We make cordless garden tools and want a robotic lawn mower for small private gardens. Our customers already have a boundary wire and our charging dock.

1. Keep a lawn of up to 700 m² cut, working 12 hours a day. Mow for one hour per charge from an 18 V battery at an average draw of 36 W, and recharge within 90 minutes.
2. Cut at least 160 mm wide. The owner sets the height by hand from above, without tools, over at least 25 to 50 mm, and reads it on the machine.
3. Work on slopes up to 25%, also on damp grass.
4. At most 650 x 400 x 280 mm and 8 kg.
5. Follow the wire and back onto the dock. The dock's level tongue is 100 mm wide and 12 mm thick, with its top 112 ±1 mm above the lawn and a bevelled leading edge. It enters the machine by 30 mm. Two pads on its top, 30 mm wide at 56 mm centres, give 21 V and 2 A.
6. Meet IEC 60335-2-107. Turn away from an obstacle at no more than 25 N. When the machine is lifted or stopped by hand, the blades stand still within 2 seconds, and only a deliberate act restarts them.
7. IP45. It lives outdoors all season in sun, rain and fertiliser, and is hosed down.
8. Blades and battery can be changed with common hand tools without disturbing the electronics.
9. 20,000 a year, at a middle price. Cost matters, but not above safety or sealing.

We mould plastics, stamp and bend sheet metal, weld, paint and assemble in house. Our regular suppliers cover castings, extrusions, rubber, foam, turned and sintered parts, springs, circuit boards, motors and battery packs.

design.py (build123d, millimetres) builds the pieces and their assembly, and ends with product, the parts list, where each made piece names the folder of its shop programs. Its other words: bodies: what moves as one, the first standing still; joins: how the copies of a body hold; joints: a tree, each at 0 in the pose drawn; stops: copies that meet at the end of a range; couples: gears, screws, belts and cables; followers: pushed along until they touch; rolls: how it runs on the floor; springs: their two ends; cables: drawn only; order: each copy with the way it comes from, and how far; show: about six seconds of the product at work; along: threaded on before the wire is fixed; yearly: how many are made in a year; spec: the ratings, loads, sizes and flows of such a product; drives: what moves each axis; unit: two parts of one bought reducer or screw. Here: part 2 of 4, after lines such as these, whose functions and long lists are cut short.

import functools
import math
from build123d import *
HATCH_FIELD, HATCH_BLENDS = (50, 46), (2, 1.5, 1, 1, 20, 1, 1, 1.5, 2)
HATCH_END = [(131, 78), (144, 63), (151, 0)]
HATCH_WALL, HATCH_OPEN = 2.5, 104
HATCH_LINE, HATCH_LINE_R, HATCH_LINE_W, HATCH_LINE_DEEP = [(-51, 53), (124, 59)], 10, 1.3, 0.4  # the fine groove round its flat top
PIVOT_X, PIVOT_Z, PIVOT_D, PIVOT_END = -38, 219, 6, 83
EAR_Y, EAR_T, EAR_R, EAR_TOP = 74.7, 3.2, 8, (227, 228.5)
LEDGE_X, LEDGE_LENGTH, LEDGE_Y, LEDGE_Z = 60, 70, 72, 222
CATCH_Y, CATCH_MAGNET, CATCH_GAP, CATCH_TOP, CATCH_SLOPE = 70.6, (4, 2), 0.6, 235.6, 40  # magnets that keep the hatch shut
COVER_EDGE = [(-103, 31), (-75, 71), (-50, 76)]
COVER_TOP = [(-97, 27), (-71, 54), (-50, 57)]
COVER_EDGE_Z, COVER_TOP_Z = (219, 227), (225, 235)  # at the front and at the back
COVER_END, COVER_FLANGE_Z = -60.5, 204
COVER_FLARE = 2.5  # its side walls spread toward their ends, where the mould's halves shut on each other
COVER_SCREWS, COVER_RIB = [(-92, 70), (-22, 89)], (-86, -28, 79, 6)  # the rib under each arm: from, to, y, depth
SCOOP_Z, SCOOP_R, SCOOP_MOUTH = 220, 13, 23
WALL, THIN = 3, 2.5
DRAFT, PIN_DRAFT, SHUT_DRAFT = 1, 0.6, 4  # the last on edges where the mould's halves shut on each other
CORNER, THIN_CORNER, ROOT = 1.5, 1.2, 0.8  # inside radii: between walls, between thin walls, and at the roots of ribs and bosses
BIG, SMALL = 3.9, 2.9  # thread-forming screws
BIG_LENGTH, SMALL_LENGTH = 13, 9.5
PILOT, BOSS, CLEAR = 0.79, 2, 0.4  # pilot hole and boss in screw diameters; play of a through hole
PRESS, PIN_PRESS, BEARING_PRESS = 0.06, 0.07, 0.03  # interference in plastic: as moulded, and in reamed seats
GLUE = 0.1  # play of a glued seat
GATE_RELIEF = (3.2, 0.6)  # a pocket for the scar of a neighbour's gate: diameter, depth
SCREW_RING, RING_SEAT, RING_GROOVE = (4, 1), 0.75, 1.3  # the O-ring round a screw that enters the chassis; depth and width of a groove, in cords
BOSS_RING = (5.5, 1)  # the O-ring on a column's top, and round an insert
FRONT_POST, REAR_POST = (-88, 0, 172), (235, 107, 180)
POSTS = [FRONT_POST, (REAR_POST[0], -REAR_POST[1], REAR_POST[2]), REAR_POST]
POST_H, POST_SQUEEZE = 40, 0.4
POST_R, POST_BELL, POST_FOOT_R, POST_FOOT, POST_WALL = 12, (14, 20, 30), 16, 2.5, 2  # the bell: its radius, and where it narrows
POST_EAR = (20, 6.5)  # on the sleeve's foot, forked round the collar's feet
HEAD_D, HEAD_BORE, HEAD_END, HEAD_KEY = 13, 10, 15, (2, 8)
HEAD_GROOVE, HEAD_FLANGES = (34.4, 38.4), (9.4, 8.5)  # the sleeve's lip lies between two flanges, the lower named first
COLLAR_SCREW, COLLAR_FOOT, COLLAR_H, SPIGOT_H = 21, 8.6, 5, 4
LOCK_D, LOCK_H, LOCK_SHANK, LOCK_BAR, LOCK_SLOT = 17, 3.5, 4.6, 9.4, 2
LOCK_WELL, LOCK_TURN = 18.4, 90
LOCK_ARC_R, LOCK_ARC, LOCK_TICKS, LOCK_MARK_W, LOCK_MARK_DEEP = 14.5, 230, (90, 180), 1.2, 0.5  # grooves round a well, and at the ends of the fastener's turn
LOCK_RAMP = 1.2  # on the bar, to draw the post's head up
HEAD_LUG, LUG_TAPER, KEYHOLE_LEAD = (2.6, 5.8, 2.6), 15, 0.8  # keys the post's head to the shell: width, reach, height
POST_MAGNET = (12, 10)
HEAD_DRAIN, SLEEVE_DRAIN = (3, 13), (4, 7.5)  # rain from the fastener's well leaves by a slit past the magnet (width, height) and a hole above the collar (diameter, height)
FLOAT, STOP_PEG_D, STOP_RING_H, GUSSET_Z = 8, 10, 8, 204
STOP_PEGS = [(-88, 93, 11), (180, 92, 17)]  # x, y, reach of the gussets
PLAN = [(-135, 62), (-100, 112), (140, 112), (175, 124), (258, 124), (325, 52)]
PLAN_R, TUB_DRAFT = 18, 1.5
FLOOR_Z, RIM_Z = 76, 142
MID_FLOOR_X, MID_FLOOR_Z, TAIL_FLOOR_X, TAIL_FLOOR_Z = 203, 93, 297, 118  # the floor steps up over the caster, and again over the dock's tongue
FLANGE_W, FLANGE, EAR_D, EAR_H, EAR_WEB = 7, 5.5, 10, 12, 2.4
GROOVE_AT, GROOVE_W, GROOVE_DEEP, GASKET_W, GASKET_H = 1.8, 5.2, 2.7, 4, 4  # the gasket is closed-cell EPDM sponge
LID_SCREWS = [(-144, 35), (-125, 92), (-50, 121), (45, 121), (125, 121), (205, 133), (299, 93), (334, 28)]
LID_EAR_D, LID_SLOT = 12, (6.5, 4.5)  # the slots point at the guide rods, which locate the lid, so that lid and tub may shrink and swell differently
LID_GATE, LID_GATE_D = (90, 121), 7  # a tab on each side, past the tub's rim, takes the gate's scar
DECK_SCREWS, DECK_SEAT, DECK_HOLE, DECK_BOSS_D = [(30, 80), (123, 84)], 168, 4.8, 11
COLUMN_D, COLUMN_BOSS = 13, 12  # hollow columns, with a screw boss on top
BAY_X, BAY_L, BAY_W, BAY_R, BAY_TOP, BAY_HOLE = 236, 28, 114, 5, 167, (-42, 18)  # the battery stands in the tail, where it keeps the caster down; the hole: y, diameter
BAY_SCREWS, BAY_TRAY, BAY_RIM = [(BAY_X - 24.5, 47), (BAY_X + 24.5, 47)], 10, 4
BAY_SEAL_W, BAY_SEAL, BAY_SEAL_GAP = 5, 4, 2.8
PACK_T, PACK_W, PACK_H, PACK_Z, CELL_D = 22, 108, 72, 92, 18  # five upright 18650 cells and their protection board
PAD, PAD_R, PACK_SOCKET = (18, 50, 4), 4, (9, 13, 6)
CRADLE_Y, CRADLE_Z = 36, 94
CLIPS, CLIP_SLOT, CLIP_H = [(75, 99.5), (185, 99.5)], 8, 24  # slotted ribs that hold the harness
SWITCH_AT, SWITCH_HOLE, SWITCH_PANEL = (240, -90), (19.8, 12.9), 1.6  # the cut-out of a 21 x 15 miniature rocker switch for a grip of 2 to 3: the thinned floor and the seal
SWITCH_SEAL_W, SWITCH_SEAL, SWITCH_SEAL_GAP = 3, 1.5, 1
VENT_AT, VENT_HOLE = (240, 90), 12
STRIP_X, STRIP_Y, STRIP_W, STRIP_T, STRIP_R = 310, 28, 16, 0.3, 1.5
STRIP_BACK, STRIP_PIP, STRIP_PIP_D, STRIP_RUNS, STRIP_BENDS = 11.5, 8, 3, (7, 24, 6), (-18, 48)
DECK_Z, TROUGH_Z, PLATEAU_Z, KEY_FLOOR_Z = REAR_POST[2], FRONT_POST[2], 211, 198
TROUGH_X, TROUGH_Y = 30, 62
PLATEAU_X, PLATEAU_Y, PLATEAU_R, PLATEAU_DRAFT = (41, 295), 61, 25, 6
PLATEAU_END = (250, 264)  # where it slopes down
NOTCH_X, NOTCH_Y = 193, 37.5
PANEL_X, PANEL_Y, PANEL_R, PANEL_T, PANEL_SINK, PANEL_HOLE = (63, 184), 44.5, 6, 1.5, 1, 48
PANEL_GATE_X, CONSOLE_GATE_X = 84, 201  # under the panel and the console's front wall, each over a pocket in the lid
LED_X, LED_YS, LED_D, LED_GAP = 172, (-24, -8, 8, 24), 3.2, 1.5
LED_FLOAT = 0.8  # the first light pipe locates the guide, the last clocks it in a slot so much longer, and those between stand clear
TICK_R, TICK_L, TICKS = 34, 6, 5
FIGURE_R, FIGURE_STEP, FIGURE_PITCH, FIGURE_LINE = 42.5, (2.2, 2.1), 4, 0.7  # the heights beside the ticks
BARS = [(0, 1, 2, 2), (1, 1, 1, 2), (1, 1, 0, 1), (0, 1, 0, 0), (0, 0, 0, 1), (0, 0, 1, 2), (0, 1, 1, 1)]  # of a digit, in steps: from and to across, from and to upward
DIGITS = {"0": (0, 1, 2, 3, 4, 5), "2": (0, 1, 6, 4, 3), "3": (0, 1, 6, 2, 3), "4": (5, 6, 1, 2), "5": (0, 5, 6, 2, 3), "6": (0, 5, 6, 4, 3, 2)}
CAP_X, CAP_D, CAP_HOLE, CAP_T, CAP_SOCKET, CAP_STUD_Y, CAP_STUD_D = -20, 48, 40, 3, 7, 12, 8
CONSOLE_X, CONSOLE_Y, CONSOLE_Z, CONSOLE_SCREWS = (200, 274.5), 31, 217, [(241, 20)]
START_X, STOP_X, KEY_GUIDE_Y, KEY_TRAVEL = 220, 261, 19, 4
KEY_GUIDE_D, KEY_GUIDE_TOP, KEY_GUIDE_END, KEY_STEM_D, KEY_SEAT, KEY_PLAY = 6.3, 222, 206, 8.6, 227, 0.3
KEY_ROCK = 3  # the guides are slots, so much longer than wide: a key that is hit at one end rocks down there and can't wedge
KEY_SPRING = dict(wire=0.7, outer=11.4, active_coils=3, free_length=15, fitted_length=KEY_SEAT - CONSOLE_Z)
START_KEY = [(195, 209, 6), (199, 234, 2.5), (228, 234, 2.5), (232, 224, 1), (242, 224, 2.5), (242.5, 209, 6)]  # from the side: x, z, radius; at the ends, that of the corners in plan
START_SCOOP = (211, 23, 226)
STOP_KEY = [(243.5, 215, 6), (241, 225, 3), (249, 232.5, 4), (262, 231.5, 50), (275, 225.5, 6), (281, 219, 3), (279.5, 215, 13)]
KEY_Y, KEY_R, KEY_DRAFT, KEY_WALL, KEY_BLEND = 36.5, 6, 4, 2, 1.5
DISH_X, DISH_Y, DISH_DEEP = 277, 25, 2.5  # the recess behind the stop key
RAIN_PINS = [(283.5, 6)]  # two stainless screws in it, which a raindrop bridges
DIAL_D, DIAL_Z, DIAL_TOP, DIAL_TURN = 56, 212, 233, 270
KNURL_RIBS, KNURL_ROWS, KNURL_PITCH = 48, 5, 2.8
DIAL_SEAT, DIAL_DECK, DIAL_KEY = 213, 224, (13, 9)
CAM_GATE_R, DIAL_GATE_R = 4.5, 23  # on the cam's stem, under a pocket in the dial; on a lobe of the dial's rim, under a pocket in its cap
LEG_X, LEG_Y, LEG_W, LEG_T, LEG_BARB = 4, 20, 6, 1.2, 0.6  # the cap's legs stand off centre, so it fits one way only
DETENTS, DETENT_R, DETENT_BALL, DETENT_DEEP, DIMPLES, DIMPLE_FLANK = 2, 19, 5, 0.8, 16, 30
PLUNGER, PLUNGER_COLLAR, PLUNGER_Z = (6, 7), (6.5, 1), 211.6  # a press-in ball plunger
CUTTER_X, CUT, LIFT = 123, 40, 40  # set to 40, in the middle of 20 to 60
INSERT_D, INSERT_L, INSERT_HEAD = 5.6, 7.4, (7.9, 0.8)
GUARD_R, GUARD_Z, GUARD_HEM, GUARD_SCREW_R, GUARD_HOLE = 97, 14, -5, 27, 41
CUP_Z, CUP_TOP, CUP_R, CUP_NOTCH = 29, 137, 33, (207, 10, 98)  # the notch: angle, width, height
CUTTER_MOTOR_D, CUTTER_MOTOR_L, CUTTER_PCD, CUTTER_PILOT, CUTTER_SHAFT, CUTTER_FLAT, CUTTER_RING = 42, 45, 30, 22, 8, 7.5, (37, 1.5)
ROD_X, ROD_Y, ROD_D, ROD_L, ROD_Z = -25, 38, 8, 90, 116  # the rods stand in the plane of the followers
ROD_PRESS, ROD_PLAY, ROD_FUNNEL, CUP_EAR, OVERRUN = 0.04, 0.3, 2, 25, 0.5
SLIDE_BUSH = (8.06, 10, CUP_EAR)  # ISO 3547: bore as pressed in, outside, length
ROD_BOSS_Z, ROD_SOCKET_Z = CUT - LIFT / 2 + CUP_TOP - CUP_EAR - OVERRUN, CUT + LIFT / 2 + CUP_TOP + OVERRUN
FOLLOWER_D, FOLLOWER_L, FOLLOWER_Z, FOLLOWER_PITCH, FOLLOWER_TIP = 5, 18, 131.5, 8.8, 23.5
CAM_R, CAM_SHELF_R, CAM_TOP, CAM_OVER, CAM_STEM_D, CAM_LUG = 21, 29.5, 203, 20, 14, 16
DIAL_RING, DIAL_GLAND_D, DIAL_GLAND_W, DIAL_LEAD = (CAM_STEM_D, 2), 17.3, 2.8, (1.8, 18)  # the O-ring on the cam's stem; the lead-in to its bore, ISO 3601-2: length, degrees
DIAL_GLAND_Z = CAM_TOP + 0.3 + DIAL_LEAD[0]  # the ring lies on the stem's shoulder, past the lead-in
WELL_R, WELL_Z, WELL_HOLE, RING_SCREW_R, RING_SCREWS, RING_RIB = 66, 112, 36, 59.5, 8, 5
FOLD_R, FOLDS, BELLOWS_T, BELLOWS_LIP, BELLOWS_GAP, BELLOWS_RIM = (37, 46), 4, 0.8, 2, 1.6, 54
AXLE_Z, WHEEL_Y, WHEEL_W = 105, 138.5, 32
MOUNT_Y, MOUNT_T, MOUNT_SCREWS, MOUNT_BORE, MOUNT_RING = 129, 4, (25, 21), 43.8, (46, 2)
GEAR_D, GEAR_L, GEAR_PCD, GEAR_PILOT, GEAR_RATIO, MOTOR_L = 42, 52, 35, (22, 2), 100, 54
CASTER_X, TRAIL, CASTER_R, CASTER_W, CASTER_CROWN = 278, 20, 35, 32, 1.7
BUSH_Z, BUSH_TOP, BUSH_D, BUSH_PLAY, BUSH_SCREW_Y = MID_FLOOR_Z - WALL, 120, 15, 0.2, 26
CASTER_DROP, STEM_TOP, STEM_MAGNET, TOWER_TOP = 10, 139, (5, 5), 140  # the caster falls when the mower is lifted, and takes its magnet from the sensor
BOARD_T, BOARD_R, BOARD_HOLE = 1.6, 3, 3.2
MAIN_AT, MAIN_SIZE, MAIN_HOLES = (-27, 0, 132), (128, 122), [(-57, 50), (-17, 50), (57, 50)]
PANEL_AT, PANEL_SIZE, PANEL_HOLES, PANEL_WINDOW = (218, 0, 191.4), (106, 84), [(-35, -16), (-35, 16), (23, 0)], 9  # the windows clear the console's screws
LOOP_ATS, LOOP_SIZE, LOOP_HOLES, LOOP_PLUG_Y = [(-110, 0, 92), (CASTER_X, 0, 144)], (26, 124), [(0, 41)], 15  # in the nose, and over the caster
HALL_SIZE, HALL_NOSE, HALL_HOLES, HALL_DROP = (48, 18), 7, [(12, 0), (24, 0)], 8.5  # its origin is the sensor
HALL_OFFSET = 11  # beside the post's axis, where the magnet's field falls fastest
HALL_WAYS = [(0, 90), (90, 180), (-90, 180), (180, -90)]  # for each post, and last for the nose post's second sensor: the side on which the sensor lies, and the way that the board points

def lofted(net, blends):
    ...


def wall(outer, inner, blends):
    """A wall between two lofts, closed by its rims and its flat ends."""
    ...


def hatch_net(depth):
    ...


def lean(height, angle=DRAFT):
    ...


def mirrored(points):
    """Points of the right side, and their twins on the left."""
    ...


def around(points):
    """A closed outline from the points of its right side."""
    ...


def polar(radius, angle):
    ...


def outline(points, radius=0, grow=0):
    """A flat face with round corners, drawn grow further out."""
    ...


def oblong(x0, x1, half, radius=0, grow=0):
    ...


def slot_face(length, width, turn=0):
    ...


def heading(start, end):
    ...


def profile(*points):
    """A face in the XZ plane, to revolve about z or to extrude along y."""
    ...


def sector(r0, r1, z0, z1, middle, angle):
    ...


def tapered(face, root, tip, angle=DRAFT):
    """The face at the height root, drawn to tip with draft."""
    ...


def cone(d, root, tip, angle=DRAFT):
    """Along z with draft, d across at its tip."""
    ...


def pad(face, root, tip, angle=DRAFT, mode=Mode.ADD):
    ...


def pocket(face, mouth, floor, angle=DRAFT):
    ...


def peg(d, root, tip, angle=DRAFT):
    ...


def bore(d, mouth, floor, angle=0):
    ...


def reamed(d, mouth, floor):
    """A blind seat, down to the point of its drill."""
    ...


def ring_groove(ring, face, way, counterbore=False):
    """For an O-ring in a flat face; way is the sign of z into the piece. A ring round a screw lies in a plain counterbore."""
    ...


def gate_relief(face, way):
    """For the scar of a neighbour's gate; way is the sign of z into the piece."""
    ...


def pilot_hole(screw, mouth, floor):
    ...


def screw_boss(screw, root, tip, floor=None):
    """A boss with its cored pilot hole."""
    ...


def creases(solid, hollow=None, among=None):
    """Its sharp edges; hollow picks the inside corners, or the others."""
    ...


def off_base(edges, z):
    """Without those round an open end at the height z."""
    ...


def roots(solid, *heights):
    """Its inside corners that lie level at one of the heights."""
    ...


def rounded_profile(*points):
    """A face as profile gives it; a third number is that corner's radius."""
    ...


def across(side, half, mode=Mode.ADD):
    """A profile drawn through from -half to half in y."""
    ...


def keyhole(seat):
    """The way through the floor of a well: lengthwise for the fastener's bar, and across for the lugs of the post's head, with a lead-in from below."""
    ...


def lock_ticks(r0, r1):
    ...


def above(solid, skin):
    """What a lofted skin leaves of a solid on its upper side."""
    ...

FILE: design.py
def hatch_plain():
    with BuildPart() as hatch:
        add(wall(hatch_net(0), hatch_net(HATCH_WALL), HATCH_BLENDS))
        with BuildSketch(Plane.XY.offset(210)):
            with BuildLine():
                corner, shoulder, middle = HATCH_END
                back = ThreePointArc(shoulder, middle, (shoulder[0], -shoulder[1]))
                Polyline(back @ 1, (corner[0], -corner[1]), (170, -corner[1]), (170, corner[1]), corner, back @ 0)
            make_face()
        extrude(amount=50, mode=Mode.SUBTRACT)
        (x0, y0), (x1, y1) = HATCH_LINE
        line = band(lambda grow: outline(around([(x0, y0), (x1 + 2 * HATCH_LINE_R, y1)]), HATCH_LINE_R, grow), 0, HATCH_LINE_W)
        add(above(tapered(line, 252, 228, PIN_DRAFT).split(Plane.YZ.offset(x1), Keep.BOTTOM), lofted(hatch_net(HATCH_LINE_DEEP), HATCH_BLENDS)), mode=Mode.SUBTRACT)
        with BuildSketch(Plane.XZ, mode=Mode.PRIVATE) as ear:
            with BuildLine():
                chin = ThreePointArc((PIVOT_X - EAR_R, PIVOT_Z - 1), (PIVOT_X, PIVOT_Z - EAR_R), (PIVOT_X + EAR_R, PIVOT_Z - 1))
                Polyline(chin @ 1, (PIVOT_X + EAR_R + 4, EAR_TOP[1]), (PIVOT_X - EAR_R - 4, EAR_TOP[0]), chin @ 0)
            make_face()
        ear = Solid.extrude(ear.sketch.face().moved(Pos(0, -5)), (0, 10, 0)) & tapered(oblong(-60, -20, EAR_T / 2), EAR_TOP[1] + 1, PIVOT_Z - EAR_R - 1, PIN_DRAFT)
        with Locations(*mirrored([(0, EAR_Y - EAR_T / 2)])):
            add(ear)
        magnet_d, magnet_h = CATCH_MAGNET
        foot = cone(magnet_d + 3, CATCH_TOP + 5, LEDGE_Z).split(Plane.XY.offset(CATCH_TOP).rotated((-CATCH_SLOPE, 0, 0)), Keep.BOTTOM)
        foot -= [cone(magnet_d + GLUE, LEDGE_Z, LEDGE_Z + CATCH_GAP / 2 + magnet_h, 0), cone(magnet_d - 1.2, LEDGE_Z, LEDGE_Z + 9)]
        with Locations(Location((LEDGE_X, CATCH_Y)), Location((LEDGE_X, -CATCH_Y), 180)):  # feet, on the shell's ledges
            add(foot)
    return hatch.part


def make_hatch():
    with BuildPart() as hatch:
        add(hatch_plain())
        with Locations(*[Location((PIVOT_X, 0, PIVOT_Z), (side * 90, 0, 0)) for side in (-1, 1)]):
            peg(PIVOT_D - 0.1, EAR_Y - 1, PIVOT_END, PIN_DRAFT)
    return hatch.part


def cover_ring(points, heights, inset=0):
    (front, _), *_, (back, _) = points
    corners = [(x + inset * (x < back), y - inset * (1.4 if k == 1 else 0.5 if k == 0 else 1)) for k, (x, y) in enumerate(points)]
    return Face(Wire.make_polygon([(x, y, heights[0] + (heights[1] - heights[0]) * (x - front) / (back - front)) for x, y in around(corners)]))


def scoop(grow):
    x = FRONT_POST[0]
    with BuildSketch() as mouth:
        with BuildLine():
            back = ThreePointArc((x + 3, SCOOP_R + grow - 0.4), (x + SCOOP_R + grow, 0), (x + 3, 0.4 - SCOOP_R - grow))
            Polyline(back @ 1, (x - 25, -SCOOP_MOUTH - grow), (x - 25, SCOOP_MOUTH + grow), back @ 0)
        make_face()
    floor = mouth.sketch.face().outer_wire()
    return Solid.make_loft([floor.moved(Pos(0, 0, SCOOP_Z - grow * 1.5)), floor.scale(1.55, (x, 0, 0)).moved(Pos(0, 0, SCOOP_Z + 14))], True)


def make_hinge_cover():
    x, _, base = FRONT_POST
    seat, bottom = base + POST_H, COVER_FLANGE_Z - WALL
    lower = lambda heights, by: [z - by for z in heights]
    foot = [*COVER_EDGE[:-1], (COVER_EDGE[-1][0], COVER_EDGE[-1][1] + COVER_FLARE)]
    with BuildPart() as cover:
        loft([cover_ring(foot, (bottom, bottom), -0.3), cover_ring(COVER_EDGE, COVER_EDGE_Z), cover_ring(COVER_TOP, COVER_TOP_Z)], ruled=True)
        split(bisect_by=Plane.YZ.offset(COVER_END + 1), keep=Keep.BOTTOM)
        (x0, y0), (x1, y1) = COVER_SCREWS
        pad(outline(around([(-110, 36), (x0 - 7, y0 + 4), (-70, y1 + 6), (x1 + 6, y1 + 6)]), 4), bottom, COVER_FLANGE_Z, 0)
        fillet(roots(cover.part, COVER_FLANGE_Z), CORNER)
        room = Solid.make_loft([ring.outer_wire() for ring in (cover_ring(foot, (bottom - 1, bottom - 1), THIN - 0.3), cover_ring(COVER_EDGE, lower(COVER_EDGE_Z, 1.5), THIN),
                                                               cover_ring(COVER_TOP, lower(COVER_TOP_Z, THIN), 0.8))], True)
        room = (room - scoop(THIN / 1.5)).solid()
        r, root = LOCK_WELL / 2 + THIN, SCOOP_Z - THIN + 0.1
        well = Solid.revolve(rounded_profile((0, seat), (r, seat), (r + lean(root - seat), root, THIN_CORNER), (r + 1.4, root), (0, SCOOP_Z - 1)), 360, Axis.Z)
        add(room.fillet(THIN_CORNER, off_base(creases(room, False), bottom - 1)) - well.moved(Pos(x, 0)), mode=Mode.SUBTRACT)
        pocket(oblong(COVER_END - 0.5, 0, EAR_Y + 1.7), bottom - 1, 240, PIN_DRAFT)
        add(scoop(0), mode=Mode.SUBTRACT)
        with Locations((x, 0)):
            bore(LOCK_WELL, SCOOP_Z + 1, seat + WALL, DRAFT)
            add(keyhole(seat), mode=Mode.SUBTRACT)
            for tick in lock_ticks(LOCK_WELL / 2 + 1.2, SCOOP_R - 0.6):
                pocket(tick, SCOOP_Z, SCOOP_Z - LOCK_MARK_DEEP, 0)
        start, end, y, deep = COVER_RIB
        with Locations(*mirrored([(0, y)])):
            pad(oblong(start, end, 1.2), bottom, bottom - deep)
        fillet(roots(cover.part, bottom), ROOT)
        with Locations(*mirrored([(PIVOT_X, PIVOT_END - 3.6)])):  # fingers that shut the slots of the hatch's pins
            pad(oblong(0.2 - PIVOT_D / 2, PIVOT_D / 2 - 0.2, 1.7), COVER_FLANGE_Z - 1, PIVOT_Z - PIVOT_D / 2 - 0.1)
        with Locations(*mirrored(COVER_SCREWS)):
            bore(BIG + CLEAR, bottom - 1, COVER_FLANGE_Z + 1)
    return cover.part


def make_shell_fastener():
    """z = 0 under its head; the bar lies along y, locked."""
    grip, half = 2 * WALL, LOCK_SHANK / 2 + 0.1
    with BuildPart() as lock:
        pad(oblong(-half, half, LOCK_BAR / 2, 2.2), -grip, -grip - WALL, 0)
        across(profile((-3, -grip - WALL), (3, -grip - WALL), (3, -grip - LOCK_RAMP), (0.8, -grip), (-0.8, -grip), (-3, -grip - LOCK_RAMP)), LOCK_BAR, Mode.INTERSECT)
        revolve(profile((0, LOCK_H + 0.2), (2, LOCK_H + 0.2), (LOCK_D / 2 - 0.6, LOCK_H), (LOCK_D / 2, LOCK_H - 0.6), (LOCK_D / 2, 0.2), (LOCK_SHANK / 2, 0), (LOCK_SHANK / 2, -grip - 1), (0, -grip - 1)), Axis.Z)
        pocket(outline(around([(-9, LOCK_SLOT / 2 + 0.15), (0, LOCK_SLOT / 2), (9, LOCK_SLOT / 2 + 0.15)])), LOCK_H + 1, LOCK_H - 1.8, 0)
    return lock.part


def head_keys(grow=0):
    return oblong(-HEAD_KEY[0] / 2, HEAD_KEY[0] / 2, HEAD_KEY[1], 0, grow)


def sleeve_plain():
    """A rubber bell that shears when the shell is bumped; the head's magnet swings inside it. Its foot is keyed to the collar, and its lip to the head."""
    (low, high), (under, over), top, (bell, knee, waist) = HEAD_GROOVE, HEAD_FLANGES, POST_H + POST_SQUEEZE, POST_BELL
    inner = bell - POST_WALL + 0.2
    with BuildPart() as sleeve:
        pad(oblong(-POST_EAR[0], POST_EAR[0], POST_EAR[1], 1), 0, POST_FOOT, 0)
        bore(2 * inner, 0, POST_FOOT)
        with GridLocations(2 * COLLAR_SCREW, 0, 2, 1):
            bore(COLLAR_FOOT + 0.2, 0, POST_FOOT)
        revolve(profile((inner, 0), (POST_FOOT_R, 0), (POST_FOOT_R, POST_FOOT), (bell + 0.2, POST_FOOT), (bell, knee), (POST_R + 0.1, waist), (POST_R - 0.1, top - 1), (POST_R - 1, top),
                        (over + 0.1, top), (over + 0.1, high), (HEAD_D / 2 - 0.1, high), (HEAD_D / 2 - 0.1, low), (under + 0.3, low), (POST_R - POST_WALL, waist - 0.3), (bell - POST_WALL, knee - 0.3)), Axis.Z)
        pocket(head_keys(0.1), high, low, 0)
    return sleeve.part


def make_post_sleeve():
    drain_d, drain_z = SLEEVE_DRAIN
    with BuildPart() as sleeve:
        add(sleeve_plain())
        with Locations(Location((0, 0, drain_z), (-90, 0, 0))):
            bore(drain_d, 0, POST_FOOT_R)
    return sleeve.part


def head_plain():
    (low, high), (under, over), (magnet_d, magnet_h), (lug_w, reach, lug_h) = HEAD_GROOVE, HEAD_FLANGES, POST_MAGNET, HEAD_LUG
    with BuildPart() as head:
        revolve(profile((0, POST_H), (over - 1, POST_H), (over, high + 0.5), (over, high), (under, low), (under, low - 2), (7.7, low - 2), (7.5, HEAD_END), (0, HEAD_END)), Axis.Z)
        bore(HEAD_BORE + 0.2, HEAD_END, POST_H - WALL, DRAFT)
        bore(magnet_d + GLUE, HEAD_END, HEAD_END + magnet_h, PIN_DRAFT)
        pocket(oblong(0, under, HEAD_DRAIN[0] / 2), HEAD_END, HEAD_END + HEAD_DRAIN[1])
        pad(oblong(-lug_w / 2, lug_w / 2, reach), POST_H, POST_H + lug_h, LUG_TAPER)
        pocket(oblong(-LOCK_BAR / 2 - 0.2, LOCK_BAR / 2 + 0.2, LOCK_SHANK / 2 + 0.3, 2.3), POST_H + 3, POST_H - WALL - 1, 0)
    return head.part


def make_post_head():
    (low, high), r = HEAD_GROOVE, HEAD_D / 2
    groove = Solid.revolve(profile((r, low + 0.2), (HEAD_FLANGES[0], low), (POST_R, low), (POST_R, high), (HEAD_FLANGES[1], high), (r, high - 0.2)), 360, Axis.Z)
    with BuildPart() as head:
        add(head_plain())
        add(groove - tapered(head_keys(), low, high, 0), mode=Mode.SUBTRACT)
    return head.part


def make_post_collar():
    """It stands on its two feet and squeezes the sleeve's foot."""
    seat = POST_FOOT - POST_SQUEEZE
    with BuildPart() as collar:
        peg(2 * POST_FOOT_R + 0.6, seat, COLLAR_H)
        with GridLocations(2 * COLLAR_SCREW, 0, 2, 1):
            peg(COLLAR_FOOT, seat, 0)
        pad(slot_face(2 * COLLAR_SCREW + 10, 10), seat, COLLAR_H, 0)
        bore(2 * POST_BELL[0], seat, COLLAR_H)
        with GridLocations(2 * COLLAR_SCREW, 0, 2, 1):
            bore(BIG + CLEAR, 0, COLLAR_H, PIN_DRAFT)
    return collar.part


# ---------------------------------------------------------------- chassis
def plan(grow=0):
    return outline(around(PLAN), PLAN_R, grow)


def band(shape, middle, width):
    """A strip round an outline; shape gives that outline grown by an amount."""
    return Face(shape(middle + width / 2).outer_wire(), [shape(middle - width / 2).outer_wire()])


def bay(grow=0):
    return oblong(BAY_X - BAY_L / 2, BAY_X + BAY_L / 2, BAY_W / 2, BAY_R, grow)


def switch_hole(grow=0):
    return oblong(-SWITCH_HOLE[0] / 2, SWITCH_HOLE[0] / 2, SWITCH_HOLE[1] / 2, grow=grow)


def shifted(at, points):
    return [(at[0] + x, at[1] + y) for x, y in mirrored(points)]


def ring_of(radius, count, first=0, centre=(0, 0)):
    return [(centre[0] + x, centre[1] + y) for x, y in (polar(radius, first + 360 * k / count) for k in range(count))]


def axle(side, y=0):
    """On the drive axle at y from the middle, with z pointing out of that side."""
    return Location((0, side * y, AXLE_Z), (-side * 90, 0, 0))


def rib(length, root, tip, thick=2):
    pad(oblong(-length / 2, length / 2, thick / 2), root, tip, PIN_DRAFT)


def column(screw, root, top, boss_d=0):
    """A tall post, cored from under the floor that it stands on."""
    shoulder = top - COLUMN_BOSS
    peg(COLUMN_D, root + 1, shoulder)
    peg(boss_d or screw * BOSS, shoulder, top)
    add(pilot_hole(screw, top, shoulder), mode=Mode.SUBTRACT)
    bore(COLUMN_D - 2 * THIN, root, shoulder - THIN, DRAFT)


def blind_boss(face):
    """For a screw that comes from outside, through the face of a floor."""
    peg(BIG * BOSS, face + WALL, face + BIG_LENGTH)
    add(pilot_hole(BIG, face, face + BIG_LENGTH - THIN), mode=Mode.SUBTRACT)


def rod_spots(centre=CUTTER_X):
    return mirrored([(centre + ROD_X, ROD_Y)])


def ring_screws(centre=CUTTER_X):
    return ring_of(RING_SCREW_R, RING_SCREWS, 180 / RING_SCREWS, (centre, 0))


def tower_bore(z):
    """The diameter of the caster's tower inside, which its bush follows."""
    return BUSH_D + 0.1 + 2 * lean(1, PIN_DRAFT) * (BUSH_TOP - z)


def tub_form(depth):
    with BuildPart() as form:
        pad(plan(-depth), RIM_Z, FLOOR_Z + depth, TUB_DRAFT)
        fillet(form.faces().sort_by(Axis.Z)[0].edges(), CORNER if depth else CORNER + 2)
        for x, z in (MID_FLOOR_X, MID_FLOOR_Z), (TAIL_FLOOR_X, TAIL_FLOOR_Z):
            pocket(oblong(x - depth, 400, 200), FLOOR_Z - 1, z + depth, TUB_DRAFT)
        with Locations((CUTTER_X, 0)):
            bore(2 * (WELL_R + depth), FLOOR_Z, WELL_Z + depth, TUB_DRAFT)
        fillet(off_base(creases(form.part), RIM_Z), CORNER)
    return form.part


def tub_plain():
    floor, mid_floor, tail_floor, roof_z = (z + WALL for z in (FLOOR_Z, MID_FLOOR_Z, TAIL_FLOOR_Z, WELL_Z))
    with BuildPart() as tub:
        add(tub_form(0))
        pad(plan(FLANGE_W), RIM_Z, RIM_Z - FLANGE)
        fillet(roots(tub.part, RIM_Z - FLANGE), CORNER)
        with Locations(*[Location((x, y), heading((x, y), tuple(plan().closest_points((x, y, 0))[0]))) for x, y in mirrored(LID_SCREWS)]):  # ears, each with a web to the wall
            peg(EAR_D, RIM_Z, RIM_Z - EAR_H)
            pad(oblong(0, EAR_D + 1.5, EAR_WEB / 2), RIM_Z - 1, RIM_Z - EAR_H + 0.5)
            add(pilot_hole(BIG, RIM_Z, RIM_Z - EAR_H), mode=Mode.SUBTRACT)
        add(tub_form(WALL), mode=Mode.SUBTRACT)
        pocket(band(plan, GROOVE_AT, GROOVE_W), RIM_Z, RIM_Z - GROOVE_DEEP, 0)
        fillet(roots(tub.part, RIM_Z - GROOVE_DEEP), (GROOVE_W - GASKET_W) / 2)
        # battery bay
        pad(bay(WALL), mid_floor - 1, BAY_TOP + WALL)
        pocket(bay(), MID_FLOOR_Z, BAY_TOP)
        fillet(roots(tub.part, mid_floor, BAY_TOP) + tub.faces().sort_by(Axis.Z)[-1].edges(), CORNER)
        with Locations((BAY_X, 0)):  # ribs that locate the pack's top
            with GridLocations(PACK_T + 3.6, PACK_W * 0.6, 2, 2):
                rib(3, BAY_TOP + 0.5, BAY_TOP - 15, 1.8)
            with GridLocations(0, PACK_W + 3.6, 1, 2):
                pad(oblong(-0.9, 0.9, 1.5), BAY_TOP + 0.5, BAY_TOP - 15, PIN_DRAFT)
        with Locations((BAY_X, BAY_HOLE[0])):
            bore(BAY_HOLE[1], BAY_TOP, BAY_TOP + WALL)
        # columns and bosses
        with Locations(*mirrored(DECK_SCREWS)):
            column(BIG, FLOOR_Z, DECK_SEAT - WALL, DECK_BOSS_D)
            ring_groove(BOSS_RING, DECK_SEAT - WALL, -1)
        with Locations(*shifted(MAIN_AT, MAIN_HOLES)):
            column(SMALL, FLOOR_Z, MAIN_AT[2])
        nose_board, tail_board = LOOP_ATS
        with Locations(*shifted(tail_board, LOOP_HOLES)):
            column(SMALL, MID_FLOOR_Z, tail_board[2])
        fillet(roots(tub.part, floor, mid_floor), THIN_CORNER)
        with Locations(*shifted(nose_board, LOOP_HOLES)):
            screw_boss(SMALL, floor, nose_board[2])
        with Locations(*mirrored([(0, CRADLE_Y)])):  # cradles under the wheel motors
            add(tapered(oblong(-24, 24, 1.1), floor, CRADLE_Z, PIN_DRAFT) - cone(GEAR_D + 0.6, -5, 5, 0).moved(axle(1)))
        fillet(roots(tub.part, floor), ROOT)
        with Locations(*[Location((x, y), 90) for x, y in mirrored(CLIPS)]):
            rib(CLIP_SLOT + 10, floor, floor + CLIP_H, 2.2)
            pocket(oblong(-CLIP_SLOT / 2, CLIP_SLOT / 2, 3), floor + CLIP_H, floor + 6)
        with Locations(*mirrored(BAY_SCREWS), *mirrored([(CASTER_X, BUSH_SCREW_Y)])):
            blind_boss(MID_FLOOR_Z)
        # cutter well, and funnels for the ends of the guide rods
        with Locations((CUTTER_X, 0)):
            bore(2 * WELL_HOLE, WELL_Z, roof_z)
            bore(2 * WELL_HOLE, roof_z, roof_z - 1.5, 45)
        with Locations(*rod_spots()):
            peg(ROD_D + ROD_PLAY + 2 * ROD_FUNNEL + 2, roof_z, ROD_BOSS_Z)
            bore(ROD_D + ROD_PLAY, ROD_BOSS_Z, roof_z, PIN_DRAFT)
            bore(ROD_D + ROD_PLAY, ROD_BOSS_Z, ROD_BOSS_Z - ROD_FUNNEL / lean(1, 30), 30)
        with Locations(*ring_screws()):
            blind_boss(WELL_Z)
        fillet(roots(tub.part, roof_z), ROOT)
        # caster tower, shut at its top and tied to the bay and the step
        pad(oblong(BAY_X + BAY_L / 2 + 1.3, TAIL_FLOOR_X - 0.7, 1.2), mid_floor, TAIL_FLOOR_Z, PIN_DRAFT)
        with Locations((CASTER_X, 0)):
            peg(tower_bore(TOWER_TOP) + 2 * THIN, mid_floor, TOWER_TOP + THIN)
            bore(tower_bore(TOWER_TOP), MID_FLOOR_Z, TOWER_TOP, PIN_DRAFT)
        by_tower = lambda at: abs(at.Y) < BUSH_D and BAY_X + BAY_L / 2 < at.X < TAIL_FLOOR_X and MID_FLOOR_Z < at.Z < tail_floor
        fillet(creases(tub.part, True, lambda edge: by_tower(edge @ 0.5)), ROOT)
        # main switch and vent
        with Locations(SWITCH_AT):
            pocket(switch_hole(), MID_FLOOR_Z, mid_floor, 0)
            pocket(switch_hole(SWITCH_SEAL_W + 1), mid_floor, MID_FLOOR_Z + SWITCH_PANEL, 45)
        with Locations(VENT_AT):
            bore(VENT_HOLE, MID_FLOOR_Z, mid_floor)
        # charging strips: each is screwed to a brass insert that goes right through, so that no plastic lies in the contact's clamp
        with Locations(*mirrored([(STRIP_X, STRIP_Y)])):
            peg(2 * INSERT_D, tail_floor, TAIL_FLOOR_Z + INSERT_L)
            bore(INSERT_D - PRESS, TAIL_FLOOR_Z + INSERT_L, TAIL_FLOOR_Z)
            ring_groove(BOSS_RING, TAIL_FLOOR_Z, 1, counterbore=True)
            with Locations((-STRIP_PIP, 0)):
                peg(STRIP_PIP_D - 0.2, TAIL_FLOOR_Z, TAIL_FLOOR_Z - 1.5)
    return tub.part


def make_tub():
    root = PLAN[1][1] - 2.4  # inside the side wall
    with BuildPart() as tub:
        add(tub_plain())
        with Locations(axle(-1), axle(1)):  # a spout for each gearmotor
            peg(MOUNT_RING[0] + 5.6, root, MOUNT_Y, PIN_DRAFT)
            bore(MOUNT_BORE, MOUNT_Y, root - 5, PIN_DRAFT)
            bore(MOUNT_BORE, MOUNT_Y, MOUNT_Y - 0.7, 45)
            with GridLocations(2 * MOUNT_SCREWS[0], 2 * MOUNT_SCREWS[1], 2, 2):
                screw_boss(BIG, root, MOUNT_Y, root + 2)
    return tub.part


def make_gasket():
    with BuildPart() as gasket:
        pad(band(plan, GROOVE_AT, GASKET_W), 0, GASKET_H, 0)
    return gasket.part


def make_battery_cover():
    """z = 0 where it bears on the tub. A rim below and the pack's tray above stiffen it along the seal."""
    top, edge = -BAY_SEAL_GAP, BAY_SEAL_W + 1.5
    under, seat = top - WALL, PACK_Z - MID_FLOOR_Z
    with BuildPart() as cover:
        pad(bay(edge), top, under - BAY_RIM)
        with Locations(*mirrored([(BAY_X, BAY_SCREWS[0][1])])):
            pad(slot_face(BAY_SCREWS[1][0] - BAY_SCREWS[0][0] + 11, 11), top, under)
        pocket(bay(edge - 2.2), under - BAY_RIM, under)
        pad(bay(-0.4), top, top + BAY_TRAY)
        pocket(bay(-2.3), top + BAY_TRAY, top)
        with Locations((BAY_X, 0)):
            with GridLocations(0, PACK_W / 4, 1, 4):
                rib(BAY_L - 3, top, seat)
        with Locations(*mirrored(BAY_SCREWS)):
            peg(BIG * BOSS, top, 0)
            bore(BIG + CLEAR, under, 0)
    return cover.part


def make_battery_seal():
    with BuildPart() as seal:
        pad(band(bay, BAY_SEAL_W / 2 + 0.5, BAY_SEAL_W), 0, BAY_SEAL, 0)
    return seal.part


def make_switch_seal():
    with BuildPart() as seal:
        pad(band(switch_hole, SWITCH_SEAL_W / 2, SWITCH_SEAL_W), 0, SWITCH_SEAL, 0)
    return seal.part


def make_battery_pad():
    with BuildPart() as foam:
        pad(oblong(-PAD[0] / 2, PAD[0] / 2, PAD[1] / 2, PAD_R), 0, PAD[2], 0)
    return foam.part


def make_charging_strip():
    """z = 0 on the face that lies against the tub; the screw is at the origin."""
    radius = STRIP_R + STRIP_T / 2
    with BuildPart() as strip:
        with BuildSketch(Plane.XZ):
            with BuildLine():
                run = Line((-STRIP_BACK, -STRIP_T / 2), (STRIP_RUNS[0], -STRIP_T / 2))
                for length, angle in zip(STRIP_RUNS[1:], STRIP_BENDS):
                    bend = JernArc(run @ 1, run % 1, radius, angle)
                    run = Line(bend @ 1, bend @ 1 + (bend % 1) * length)
            trace(line_width=STRIP_T)
        extrude(amount=STRIP_W / 2, both=True)
        bore(4 + CLEAR, 1, -1)
        with Locations((-STRIP_PIP, 0)):
            bore(STRIP_PIP_D, 1, -1)
    return strip.part


# ---------------------------------------------------------------- lid and controls
def panel_face(grow=0):
    return oblong(*PANEL_X, PANEL_Y, PANEL_R, grow)


def hall_places():
    """At each post's sensor, on the face of the lid that the post stands on."""
    return [Location((x + dx, y + dy, z), (0, 0, turn)) for (x, y, z), (side, turn) in zip([*POSTS, FRONT_POST], HALL_WAYS) for dx, dy in [polar(HALL_OFFSET, side)]]


def panel_screws():
    return [(PANEL_AT[0] + x, y) for x, y in PANEL_HOLES]


def lid_form(depth):
    with BuildPart() as form:
        pad(plan(-depth), RIM_Z, DECK_Z - depth, TUB_DRAFT)
        fillet(form.faces().sort_by(Axis.Z)[-1].edges(), 2)
        pocket(oblong(-200, TROUGH_X, TROUGH_Y, 20, depth), DECK_Z + 1, TROUGH_Z - depth, 20)
        with BuildPart() as plateau:
            pad(oblong(*PLATEAU_X, PLATEAU_Y, PLATEAU_R, -depth), DECK_Z - WALL, PLATEAU_Z - depth, PLATEAU_DRAFT)
            if not depth:
                fillet(plateau.faces().sort_by(Axis.Z)[-1].edges(), 3)
            (start, end), low = (x - depth * 0.4 for x in PLATEAU_END), KEY_FLOOR_Z - depth
            across(profile((start, PLATEAU_Z - depth), (end, low), (400, low), (400, 230), (start, 230)), 100, Mode.SUBTRACT)
            pocket(oblong(NOTCH_X, 400, NOTCH_Y, KEY_R, depth), PLATEAU_Z + 1, low)
            pocket(oblong(DISH_X, 400, DISH_Y, KEY_R, depth), low, low - DISH_DEEP, 10)
        with Locations(*mirrored(DECK_SCREWS)):
            bore(EAR_D + depth * 1.7, DECK_Z, DECK_SEAT - depth, DRAFT)
        fillet(off_base(creases(form.part, hollow=not depth), RIM_Z), CORNER)  # the edges that become the wall's inside corners
    return form.part

def dial_gland():
    """The bore of the dial's O-ring; its lead-in is wider at the mouth than the ring, and has round edges."""
    r, top, mouth = DIAL_GLAND_D / 2, DIAL_GLAND_Z + DIAL_GLAND_W, DIAL_GLAND_Z - DIAL_LEAD[0]
    wide = r + lean(*DIAL_LEAD)
    return Solid.revolve(rounded_profile((0, top), (r, top), (r, DIAL_GLAND_Z, 0.5), (wide, mouth, 0.2), (wide + 0.5, mouth), (wide + 0.5, CAM_TOP), (0, CAM_TOP)), 360, Axis.Z)


def make_lid():
    under, plateau_under, floor_under = DECK_Z - WALL, PLATEAU_Z - WALL, KEY_FLOOR_Z - WALL
    with BuildPart() as lid:
        add(lid_form(0))
        pad(plan(FLANGE_W), RIM_Z, RIM_Z + WALL)
        fillet(roots(lid.part, RIM_Z + WALL), CORNER)
        add(lid_form(WALL), mode=Mode.SUBTRACT)
        with Locations(*[Location(spot, heading((CUTTER_X + ROD_X, 0), spot)) for spot in mirrored(LID_SCREWS)]):
            peg(LID_EAR_D, RIM_Z, RIM_Z + WALL)
            pocket(slot_face(*LID_SLOT), RIM_Z, RIM_Z + WALL, 0)
        with Locations(*mirrored([LID_GATE])):
            peg(LID_GATE_D, RIM_Z, RIM_Z + WALL)
        with Locations(*mirrored(DECK_SCREWS)):
            bore(DECK_HOLE, DECK_SEAT, DECK_SEAT - WALL)
        with Locations((CAP_X, 0)):
            bore(CAP_HOLE, TROUGH_Z, TROUGH_Z - WALL)
        # the rings that stop the shell, its posts, and their sensor boards
        with Locations(*mirrored([(x, y) for x, y, _ in STOP_PEGS])):
            peg(STOP_PEG_D + 2 * FLOAT + 4.4, DECK_Z, DECK_Z + STOP_RING_H)
            bore(STOP_PEG_D + 2 * FLOAT, DECK_Z + STOP_RING_H, DECK_Z, DRAFT)
        fillet(roots(lid.part, DECK_Z), ROOT)
        with Locations(*POSTS):
            peg(2 * (POST_BELL[0] - POST_WALL), 0, SPIGOT_H)  # keeps the sleeve's foot under its collar
            bore(2 * (POST_BELL[0] - POST_WALL) - 3.6, SPIGOT_H, 0, DRAFT)
            with GridLocations(2 * COLLAR_SCREW, 0, 2, 1):
                peg(BIG * BOSS, -WALL, COLLAR_H - BIG_LENGTH - WALL)
                add(pilot_hole(BIG, 0, COLLAR_H - BIG_LENGTH - 1), mode=Mode.SUBTRACT)
        with Locations(*hall_places()):
            with Locations(*HALL_HOLES):
                screw_boss(SMALL, -WALL, -WALL - HALL_DROP, 0.4 - WALL)
        # panel, lamps and keys
        pocket(panel_face(0.2).cut(Face(Wire.make_circle(PANEL_HOLE / 2 - 0.2)).moved(Pos(CUTTER_X, 0))), PLATEAU_Z, PLATEAU_Z - PANEL_SINK, 0)
        with Locations((PANEL_GATE_X, 0, PLATEAU_Z - PANEL_SINK), (CONSOLE_GATE_X, 0, KEY_FLOOR_Z)):
            gate_relief(0, -1)
        first, *between, last = [(LED_X, y) for y in LED_YS]
        with Locations(first):
            bore(LED_D + GLUE, PLATEAU_Z, plateau_under)
        with Locations(*between):
            bore(LED_D + LED_FLOAT, PLATEAU_Z, plateau_under)
        with Locations(last):
            pocket(slot_face(LED_D + GLUE + LED_FLOAT, LED_D + GLUE, 90), PLATEAU_Z, plateau_under, 0)
        with Locations(*mirrored(CONSOLE_SCREWS)):
            bore(BIG + CLEAR, KEY_FLOOR_Z, floor_under)
            ring_groove(SCREW_RING, KEY_FLOOR_Z, -1)
        board_top = PANEL_AT[2] + BOARD_T
        for x, y in panel_screws():
            with Locations((x, y)):
                if x < NOTCH_X:
                    screw_boss(SMALL, plateau_under, board_top)
                else:  # this boss goes on above the floor, inside the console
                    peg(SMALL * BOSS, KEY_FLOOR_Z, board_top + SMALL_LENGTH + 2)
                    screw_boss(SMALL, floor_under, board_top, board_top + SMALL_LENGTH)
        with Locations(*mirrored(RAIN_PINS)):
            bore(4 + CLEAR, KEY_FLOOR_Z - DISH_DEEP, floor_under - DISH_DEEP)
            ring_groove(SCREW_RING, KEY_FLOOR_Z - DISH_DEEP, -1)
        # height dial: bearing, seat of its O-ring, detents, end stop, and the sockets of the guide rods
        with Locations((CUTTER_X, 0)):
            peg(CAM_STEM_D + 6, PLATEAU_Z, DIAL_SEAT)
            peg(CAM_STEM_D + 7.5, plateau_under, CAM_TOP + 0.3)
            bore(CAM_STEM_D + 0.3, CAM_TOP, DIAL_SEAT, PIN_DRAFT)
            add(dial_gland(), mode=Mode.SUBTRACT)
            stop, web = 360 - DIAL_TURN - CAM_LUG, CAM_LUG - 5
            add(sector(CAM_R - 5.5, CAM_R - 3, CAM_TOP + 2, plateau_under, 180, stop - web))
            add([sector(CAM_STEM_D / 2 + 3, CAM_R - 2, CAM_TOP + 1, plateau_under, 180 + side * (stop - web) / 2, web) for side in (-1, 1)])
            with PolarLocations(DETENT_R, DIMPLES):
                point = DETENT_BALL / 2 * (1 / math.cos(math.radians(DIMPLE_FLANK)) - 1)  # of the cone, below the seated ball
                bore(2 * lean(point - 0.1, 90 - DIMPLE_FLANK), PLATEAU_Z, PLATEAU_Z - DETENT_DEEP - 0.1, 90 - DIMPLE_FLANK)
        with Locations(*rod_spots()):
            peg(ROD_D + 2 * THIN, plateau_under, ROD_SOCKET_Z)
            reamed(ROD_D - ROD_PRESS, ROD_SOCKET_Z, ROD_Z + ROD_L)
    return lid.part


def figure(number):
    """The bars of a number's digits, to be cut into the panel."""
    (wide, high), half = FIGURE_STEP, FIGURE_LINE / 2
    return [tapered(oblong(u0 * wide - half, u1 * wide + half, (v1 - v0) * high / 2 + half).moved(Pos((k - 0.5) * FIGURE_PITCH - wide / 2, ((v0 + v1) / 2 - 1) * high)), PANEL_T, PANEL_T - 0.3, 0)
            for k, digit in enumerate(str(number)) for u0, u1, v0, v1 in (BARS[bar] for bar in DIGITS[digit])]


def make_panel():
    with BuildPart() as plate:
        pad(panel_face(), 0, PANEL_T, 3)
        with Locations((CUTTER_X, 0)):
            bore(PANEL_HOLE, 0, PANEL_T)
            with PolarLocations(TICK_R, TICKS, 180 - DIAL_TURN / 2, DIAL_TURN, endpoint=True):  # 20 to 60 in tens
                pocket(oblong(-TICK_L / 2, TICK_L / 2, 0.6), PANEL_T, PANEL_T - 0.3, 0)
            for k in range(TICKS):  # clockwise raises the cutter; upright as seen from the tail
                with Locations(Location(polar(FIGURE_R, 180 + DIAL_TURN * (k / (TICKS - 1) - 0.5)), 90)):
                    add(figure(round(CUT + LIFT / 2 - k * LIFT / (TICKS - 1))), mode=Mode.SUBTRACT)
        with Locations(*[(LED_X, y) for y in LED_YS]):
            bore(LED_D + 0.3, 0, PANEL_T)
    return plate.part


def make_light_guide():
    """z = 0 under the lid."""
    with BuildPart() as guide:
        pad(oblong(-3, 3, LED_YS[-1] + 4, 2), 0, -2, 2)
        with Locations(*[(0, y) for y in LED_YS]):
            peg(LED_D, 0, WALL - PANEL_SINK + PANEL_T, PIN_DRAFT)
            peg(LED_D, -2, PANEL_AT[2] + BOARD_T + LED_GAP - PLATEAU_Z + WALL, PIN_DRAFT)
    return guide.part


def make_service_cap():
    """A rubber plug, tight in its hole, with a bead behind the wall."""
    r, stud = CAP_HOLE / 2 + 0.3, CAP_STUD_D / 2
    with BuildPart() as cap:
        revolve(profile((0, CAP_T), (CAP_D / 2 - 1, CAP_T), (CAP_D / 2, CAP_T - 1), (CAP_D / 2, 0), (r, 0), (r, -WALL), (r + 0.5, -WALL - 0.6), (r - 1, -WALL - 2.5), (r - 2.6, -WALL - 2.5), (r - 3, 0), (0, 0)), Axis.Z)
        pocket(hexagon(CAP_SOCKET), CAP_T, CAP_T / 2, 5)
        with Locations(*mirrored([(0, CAP_STUD_Y)])):  # two studs in wells, moulded on
            bore(2 * stud, CAP_T, CAP_T / 2, 10)
            peg(stud, CAP_T / 2, CAP_T - 0.2, 30)
    return cap.part


def key_spots(x):
    return mirrored([(x, KEY_GUIDE_Y)])


def make_console():
    under = CONSOLE_Z - KEY_WALL
    with BuildPart() as console:
        pad(oblong(*CONSOLE_X, CONSOLE_Y, KEY_R - 1), KEY_FLOOR_Z, CONSOLE_Z, 2)
        fillet(console.faces().sort_by(Axis.Z)[-1].edges(), 1.5)
        pocket(oblong(*CONSOLE_X, CONSOLE_Y, KEY_R - 1, -KEY_WALL), KEY_FLOOR_Z, under, 2)
        fillet(roots(console.part, under), KEY_WALL / 2)
        with Locations(*mirrored(CONSOLE_SCREWS)):
            screw_boss(BIG, under, KEY_FLOOR_Z)
        guide = lambda wide: slot_face(wide + KEY_ROCK, wide, 90)
        with Locations(*key_spots(START_X), *key_spots(STOP_X)):
            pad(guide(KEY_GUIDE_D + 4.4), under, KEY_GUIDE_END)
            pad(guide(KEY_GUIDE_D + 4.8), CONSOLE_Z, KEY_GUIDE_TOP)
            pocket(guide(KEY_GUIDE_D + KEY_PLAY + 2 * lean(KEY_GUIDE_TOP - KEY_GUIDE_END, PIN_DRAFT)), KEY_GUIDE_TOP, KEY_GUIDE_END, PIN_DRAFT)
        with Locations((START_X, 0), (STOP_X, 0)):
            bore(KEY_STEM_D + 1, CONSOLE_Z, under)
        fillet(roots(console.part, under, CONSOLE_Z), ROOT)
    return console.part


def key_form(side, depth):
    """A key's plan drawn up with draft and cut to its side view."""
    (front, bottom, front_r), *corners, (back, _, back_r) = side
    crest = max(z for _, z, _ in side)
    with BuildSketch() as top_view:
        add(oblong(front, back, KEY_Y, 0, -depth))
        for end, radius in (0, front_r), (-1, back_r):
            fillet(top_view.vertices().group_by(Axis.X)[end], radius - depth)
    with BuildSketch() as side_view:
        add(outline([(front - 1, bottom - 9), *(corner[:2] for corner in corners), (back + 1, bottom - 9)]))
        for x, z, radius in corners:
            fillet(side_view.vertices().sort_by_distance((x, z, 0))[0], max(radius, 1.6 * depth) if radius > depth else radius)  # inside, at least half the wall is left of it
        offset(amount=-depth, kind=Kind.INTERSECTION)
    with BuildPart() as form:
        pad(top_view.face(), bottom, DIAL_TOP + 5, KEY_DRAFT)
        across(side_view.face().moved(Rot(90, 0, 0)), KEY_Y + 1, Mode.INTERSECT)
        front_view = outline(around([(bottom - 9, KEY_Y + 3), (crest - 8, KEY_Y + 3), (crest + 3, KEY_Y - 8)]), 0, -depth)  # its ends are bevelled
        add(Solid.extrude(Plane((front - 1, 0, 0), x_dir=(0, 0, 1), z_dir=(1, 0, 0)) * front_view, (back - front + 2, 0, 0)), mode=Mode.INTERSECT)
    return form.part


def finger_scoop(depth):
    back, half, floor = START_SCOOP
    return tapered(oblong(START_KEY[0][0] - 20, back + 2, half + 2, 6, depth), DIAL_TOP + 2, floor - depth, 22)


def key(side, x, scooped=False):
    """A key cap that straddles the console, with a stem for its spring and two guide posts. The magnet on each post also holds the key down."""
    outside, inside, middle = (key_form(side, depth) - finger_scoop(depth) if scooped else key_form(side, depth) for depth in (0, KEY_WALL, KEY_WALL / 2))
    top, under, seam = DIAL_TOP + 2, max(z for _, z, _ in side) - KEY_WALL - 1.5, (START_KEY[-1][0] + STOP_KEY[0][0]) / 2
    with BuildPart() as cap:
        add(outside)
        fillet(off_base(creases(cap.part), side[0][1]), KEY_BLEND)
        add(inside.fillet(ROOT, off_base(creases(inside, False), side[0][1])), mode=Mode.SUBTRACT)
        pocket(oblong(seam - 9, seam + 9, CONSOLE_Y + 0.8), KEY_FLOOR_Z, CONSOLE_Z + KEY_TRAVEL + 0.5)
        post = cone(KEY_GUIDE_D, top, KEY_GUIDE_END, PIN_DRAFT) + tapered(oblong(-5.3, 5.3, 0.8), top, KEY_GUIDE_TOP + KEY_TRAVEL, PIN_DRAFT)  # its ribs stop the key
        roots = [post.moved(Pos(*spot)) for spot in key_spots(x)] + [cone(KEY_SPRING["outer"], top, KEY_SEAT).moved(Pos(x, 0))]
        add([root & (middle + tapered(oblong(x - 9, x + 9, KEY_GUIDE_Y + 7), side[0][1] + 1, KEY_FLOOR_Z, 0)) for root in roots])
        with Locations(*key_spots(x)):
            add(pilot_hole(SMALL, KEY_GUIDE_END, under), mode=Mode.SUBTRACT)
        with Locations((x, 0)):
            peg(KEY_STEM_D, KEY_SEAT, KEY_GUIDE_END, PIN_DRAFT)
            bore(KEY_STEM_D - 2 * KEY_WALL, KEY_GUIDE_END, under, PIN_DRAFT)
    return cap.part


def make_start_key():
    return key(START_KEY, START_X, True)


def make_stop_key():
    return key(STOP_KEY, STOP_X)


def dial_key(grow=0):
    """The two flats by which the dial drives the cam."""
    with BuildSketch() as flats:
        Circle(DIAL_KEY[0] / 2 + grow)
        Rectangle(DIAL_KEY[0] + 1, DIAL_KEY[1] + 2 * grow, mode=Mode.INTERSECT)
    return flats.sketch.face()


DETENT_SPOTS = ring_of(DETENT_R, DETENTS)


def make_dial():
    r, rim, knurled = DIAL_D / 2, DIAL_TOP - 2, DIAL_Z + KNURL_ROWS * KNURL_PITCH
    rows = [(r - row * 0.2 - back, DIAL_Z + (row + up) * KNURL_PITCH) for row in range(KNURL_ROWS) for back, up in ((0.1, 0.1), (0.5, 0.9))]
    with BuildPart() as dial:
        revolve(profile((0, DIAL_DECK), (r - 3.2, DIAL_DECK), (r - 2.8, DIAL_Z), (r - 0.2, DIAL_Z), *rows, (r - 1.8, knurled + 0.5), (r - 2, rim),
                        (r - 4, rim), (r - 4, rim - 2.5), (r - 4.3, DIAL_DECK + THIN), (0, DIAL_DECK + THIN)), Axis.Z)
        flute = Solid.make_loft([Wire.make_polygon([(r - deep, 0, z), (r + 1 - deep, -1, z), (r + 2, 0, z), (r + 1 - deep, 1, z)]) for deep, z in ((0.9, DIAL_Z - 0.1), (1.75, knurled + 1))], True)
        with PolarLocations(0, KNURL_RIBS):
            add(flute, mode=Mode.SUBTRACT)
        with Locations(*mirrored([(LEG_X, LEG_Y + 0.1 - LEG_T)])):  # slots for the cap's legs
            pocket(oblong(-LEG_W / 2 - 0.1, LEG_W / 2 + 0.1, LEG_T), DIAL_DECK + THIN, DIAL_DECK, 0)
        peg(DIAL_KEY[0] + 5.5, DIAL_DECK, DIAL_SEAT)
        pocket(dial_key(0.2), DIAL_SEAT, DIAL_DECK, PIN_DRAFT)
        bore(BIG + CLEAR, DIAL_DECK, DIAL_DECK + THIN)
        with Locations((CAM_GATE_R, 0)):
            gate_relief(DIAL_DECK, 1)
        with Locations((DIAL_GATE_R, 0)):
            peg(GATE_RELIEF[0], DIAL_DECK + THIN, rim)
        with Locations(*DETENT_SPOTS):
            mouth, end = PLUNGER_Z + PLUNGER_COLLAR[1], PLUNGER_Z + PLUNGER[1]
            peg(PLUNGER[0] + 3.4, DIAL_DECK, mouth)
            bore(PLUNGER[0] - 0.1, mouth, end, PIN_DRAFT)
            bore(PLUNGER[0] - 0.8, end, DIAL_DECK, PIN_DRAFT)
    return dial.part


def make_dial_cap():
    """z = 0 on the dial's rim; the pointer looks along -x. Two legs snap under the dial's deck and let go when it is prised up."""
    r, catch = DIAL_D / 2 - 2, DIAL_DECK + 2.05 - DIAL_TOP
    side = profile((LEG_Y - LEG_T, 0), (LEG_Y, 0), (LEG_Y, catch), (LEG_Y + LEG_BARB, catch - 0.3), (LEG_Y + LEG_BARB, catch - 0.8), (LEG_Y - 0.4, catch - 3), (LEG_Y - LEG_T + 0.1, catch - 3))
    leg = Solid.extrude(side.moved(Pos(0, -LEG_W)), (0, 2 * LEG_W, 0)) & tapered(oblong(0, r, LEG_W / 2), 0, catch - 4, PIN_DRAFT)
    with BuildPart() as cap:
        revolve(profile((0, 2), (r - 2.5, 2), (r - 0.6, 1.3), (r, 0.5), (r, 0), (0, 0)), Axis.Z)
        with Locations(*[Location((LEG_X, 0), turn) for turn in (-90, 90)]):
            add(leg)
        with Locations(*mirrored([(8 - r + 2, 3.5)])):
            pad(oblong(-7, 7, 0.7), 1.9, 2.6, 10)
        with Locations((DIAL_GATE_R, 0)):
            gate_relief(0, 1)
    return cap.part


# ---------------------------------------------------------------- cutter
def make_height_cam():
    """About the dial's axis, at the height where it sits: its helical shelf runs between the cup's two follower pins."""
    lead, sweep_angle = LIFT * 360 / DIAL_TURN, DIAL_TURN + 2 * CAM_OVER
    slope = math.atan(lead / (2 * math.pi * (FOLLOWER_TIP + 0.5)))
    low = CUT + FOLLOWER_Z - FOLLOWER_D / 2 / math.cos(slope) - lead * sweep_angle / 720
    tall, inner = CAM_TOP - low, CAM_R - THIN
    section = rounded_profile((inner, low - WALL), (CAM_SHELF_R, low - WALL), (CAM_SHELF_R - 0.1, low), (CAM_R, low, THIN_CORNER), (CAM_R - lean(tall), CAM_TOP), (inner - lean(tall), CAM_TOP))
    helix = Edge.make_helix(lead, lead * sweep_angle / 360, CAM_R, (0, 0, low))
    wedge = [(-1, CAM_TOP), (0, CAM_TOP), (lean(tall + 5, SHUT_DRAFT), low - 5), (-1, low - 5)]  # draft on the ends of the wall
    end = Solid.extrude(Face(Wire.make_polygon([(10, y, z) for y, z in wedge])), (CAM_SHELF_R, 0, 0)).moved(Rot(0, 0, 180 - sweep_angle / 2))
    with BuildPart() as cam:
        add(Solid.sweep(section, helix, is_frenet=True).moved(Rot(0, 0, 180 - sweep_angle / 2)))
        split(bisect_by=Plane.XY.offset(CAM_TOP - WALL), keep=Keep.BOTTOM)
        add([end, end.mirror(Plane.XZ)], mode=Mode.SUBTRACT)
        peg(2 * CAM_R - 2.6, CAM_TOP - WALL, CAM_TOP, 2)
        fillet(min(roots(cam.part, CAM_TOP - WALL), key=lambda edge: math.hypot((edge @ 0.5).X, (edge @ 0.5).Y)), THIN_CORNER)
        peg(DIAL_GLAND_D - 0.5, CAM_TOP, DIAL_GLAND_Z)  # this shoulder carries the O-ring up its lead-in
        peg(CAM_STEM_D - 0.1, CAM_TOP, DIAL_SEAT - 0.2)
        pad(dial_key(0.1), DIAL_SEAT - 0.2, DIAL_DECK, PIN_DRAFT)
        bore(CAM_STEM_D - 2 * THIN, CAM_TOP - WALL, DIAL_SEAT - WALL, DRAFT)
        fillet(roots(cam.part, CAM_TOP, DIAL_SEAT - WALL), ROOT)
        add(sector(CAM_STEM_D / 2 + 4.5, CAM_R - 2, CAM_TOP, CAM_TOP + 4.3, 0, CAM_LUG))  # the lug that ends its turn
        add(pilot_hole(BIG, DIAL_DECK, DIAL_SEAT - 0.5), mode=Mode.SUBTRACT)
    return cam.part


def follower_places():
    """The tips of the followers over and under the cam's shelf, in the cup; z points outward."""
    return [Location((-FOLLOWER_TIP, 0, z), (0, -90, 0)) for z in (FOLLOWER_Z, FOLLOWER_Z - FOLLOWER_PITCH)]


def cup_plain():
    floor, (notch_angle, notch_w, notch_z) = CUP_Z + WALL, CUP_NOTCH
    with BuildPart() as cup:
        peg(2 * CUP_R, CUP_TOP, CUP_Z)
        with Locations(*[Location(spot, heading(spot, (0, 0))) for spot in rod_spots(0)]):
            peg(SLIDE_BUSH[1] + 2 * THIN, CUP_TOP, CUP_TOP - CUP_EAR, PIN_DRAFT)
            pad(oblong(0, CUP_R / 2, 1.6), CUP_TOP, CUP_TOP - CUP_EAR + 2, PIN_DRAFT)
        fillet(creases(cup.part, True), ROOT)
        pad(oblong(-FOLLOWER_TIP - FOLLOWER_L, -CUP_R + 1, FOLLOWER_D / 2 + THIN), CUP_TOP, 2 * FOLLOWER_Z - CUP_TOP - FOLLOWER_PITCH)
        bore(2 * (CUP_R - THIN), CUP_TOP, floor, DRAFT)
        fillet(roots(cup.part, floor), THIN_CORNER)
        with Locations(*rod_spots(0)):
            bore(SLIDE_BUSH[1], CUP_TOP, CUP_TOP - CUP_EAR)
        with PolarLocations(CUP_R, 1, notch_angle):  # for the motor's cable
            pocket(oblong(-8, 8, notch_w / 2 + lean(CUP_TOP - notch_z, SHUT_DRAFT)), CUP_TOP, notch_z, SHUT_DRAFT)
        with PolarLocations(GUARD_SCREW_R, 4):
            peg(BIG * BOSS + 0.6, floor, CUP_Z + BIG_LENGTH - 1)
            add(pilot_hole(BIG, CUP_Z, CUP_Z + BIG_LENGTH - WALL), mode=Mode.SUBTRACT)
        bore(CUTTER_PILOT + 0.1, CUP_Z, floor)
        ring_groove(CUTTER_RING, floor, -1)
        with PolarLocations(CUTTER_PCD / 2, 4, 45):
            bore(4 + CLEAR, CUP_Z, floor)
    return cup.part


def make_motor_cup():
    with BuildPart() as cup:
        add(cup_plain())
        with Locations(*follower_places()):
            bore(FOLLOWER_D - PRESS, 0, FOLLOWER_L + 1)
    return cup.part


def bellows_folds():
    low, high = CUP_Z + 1, WELL_Z - CUT - BELLOWS_LIP - 1
    return [(FOLD_R[k % 2], low + (high - low) * k / (2 * FOLDS - 1)) for k in range(2 * FOLDS)]
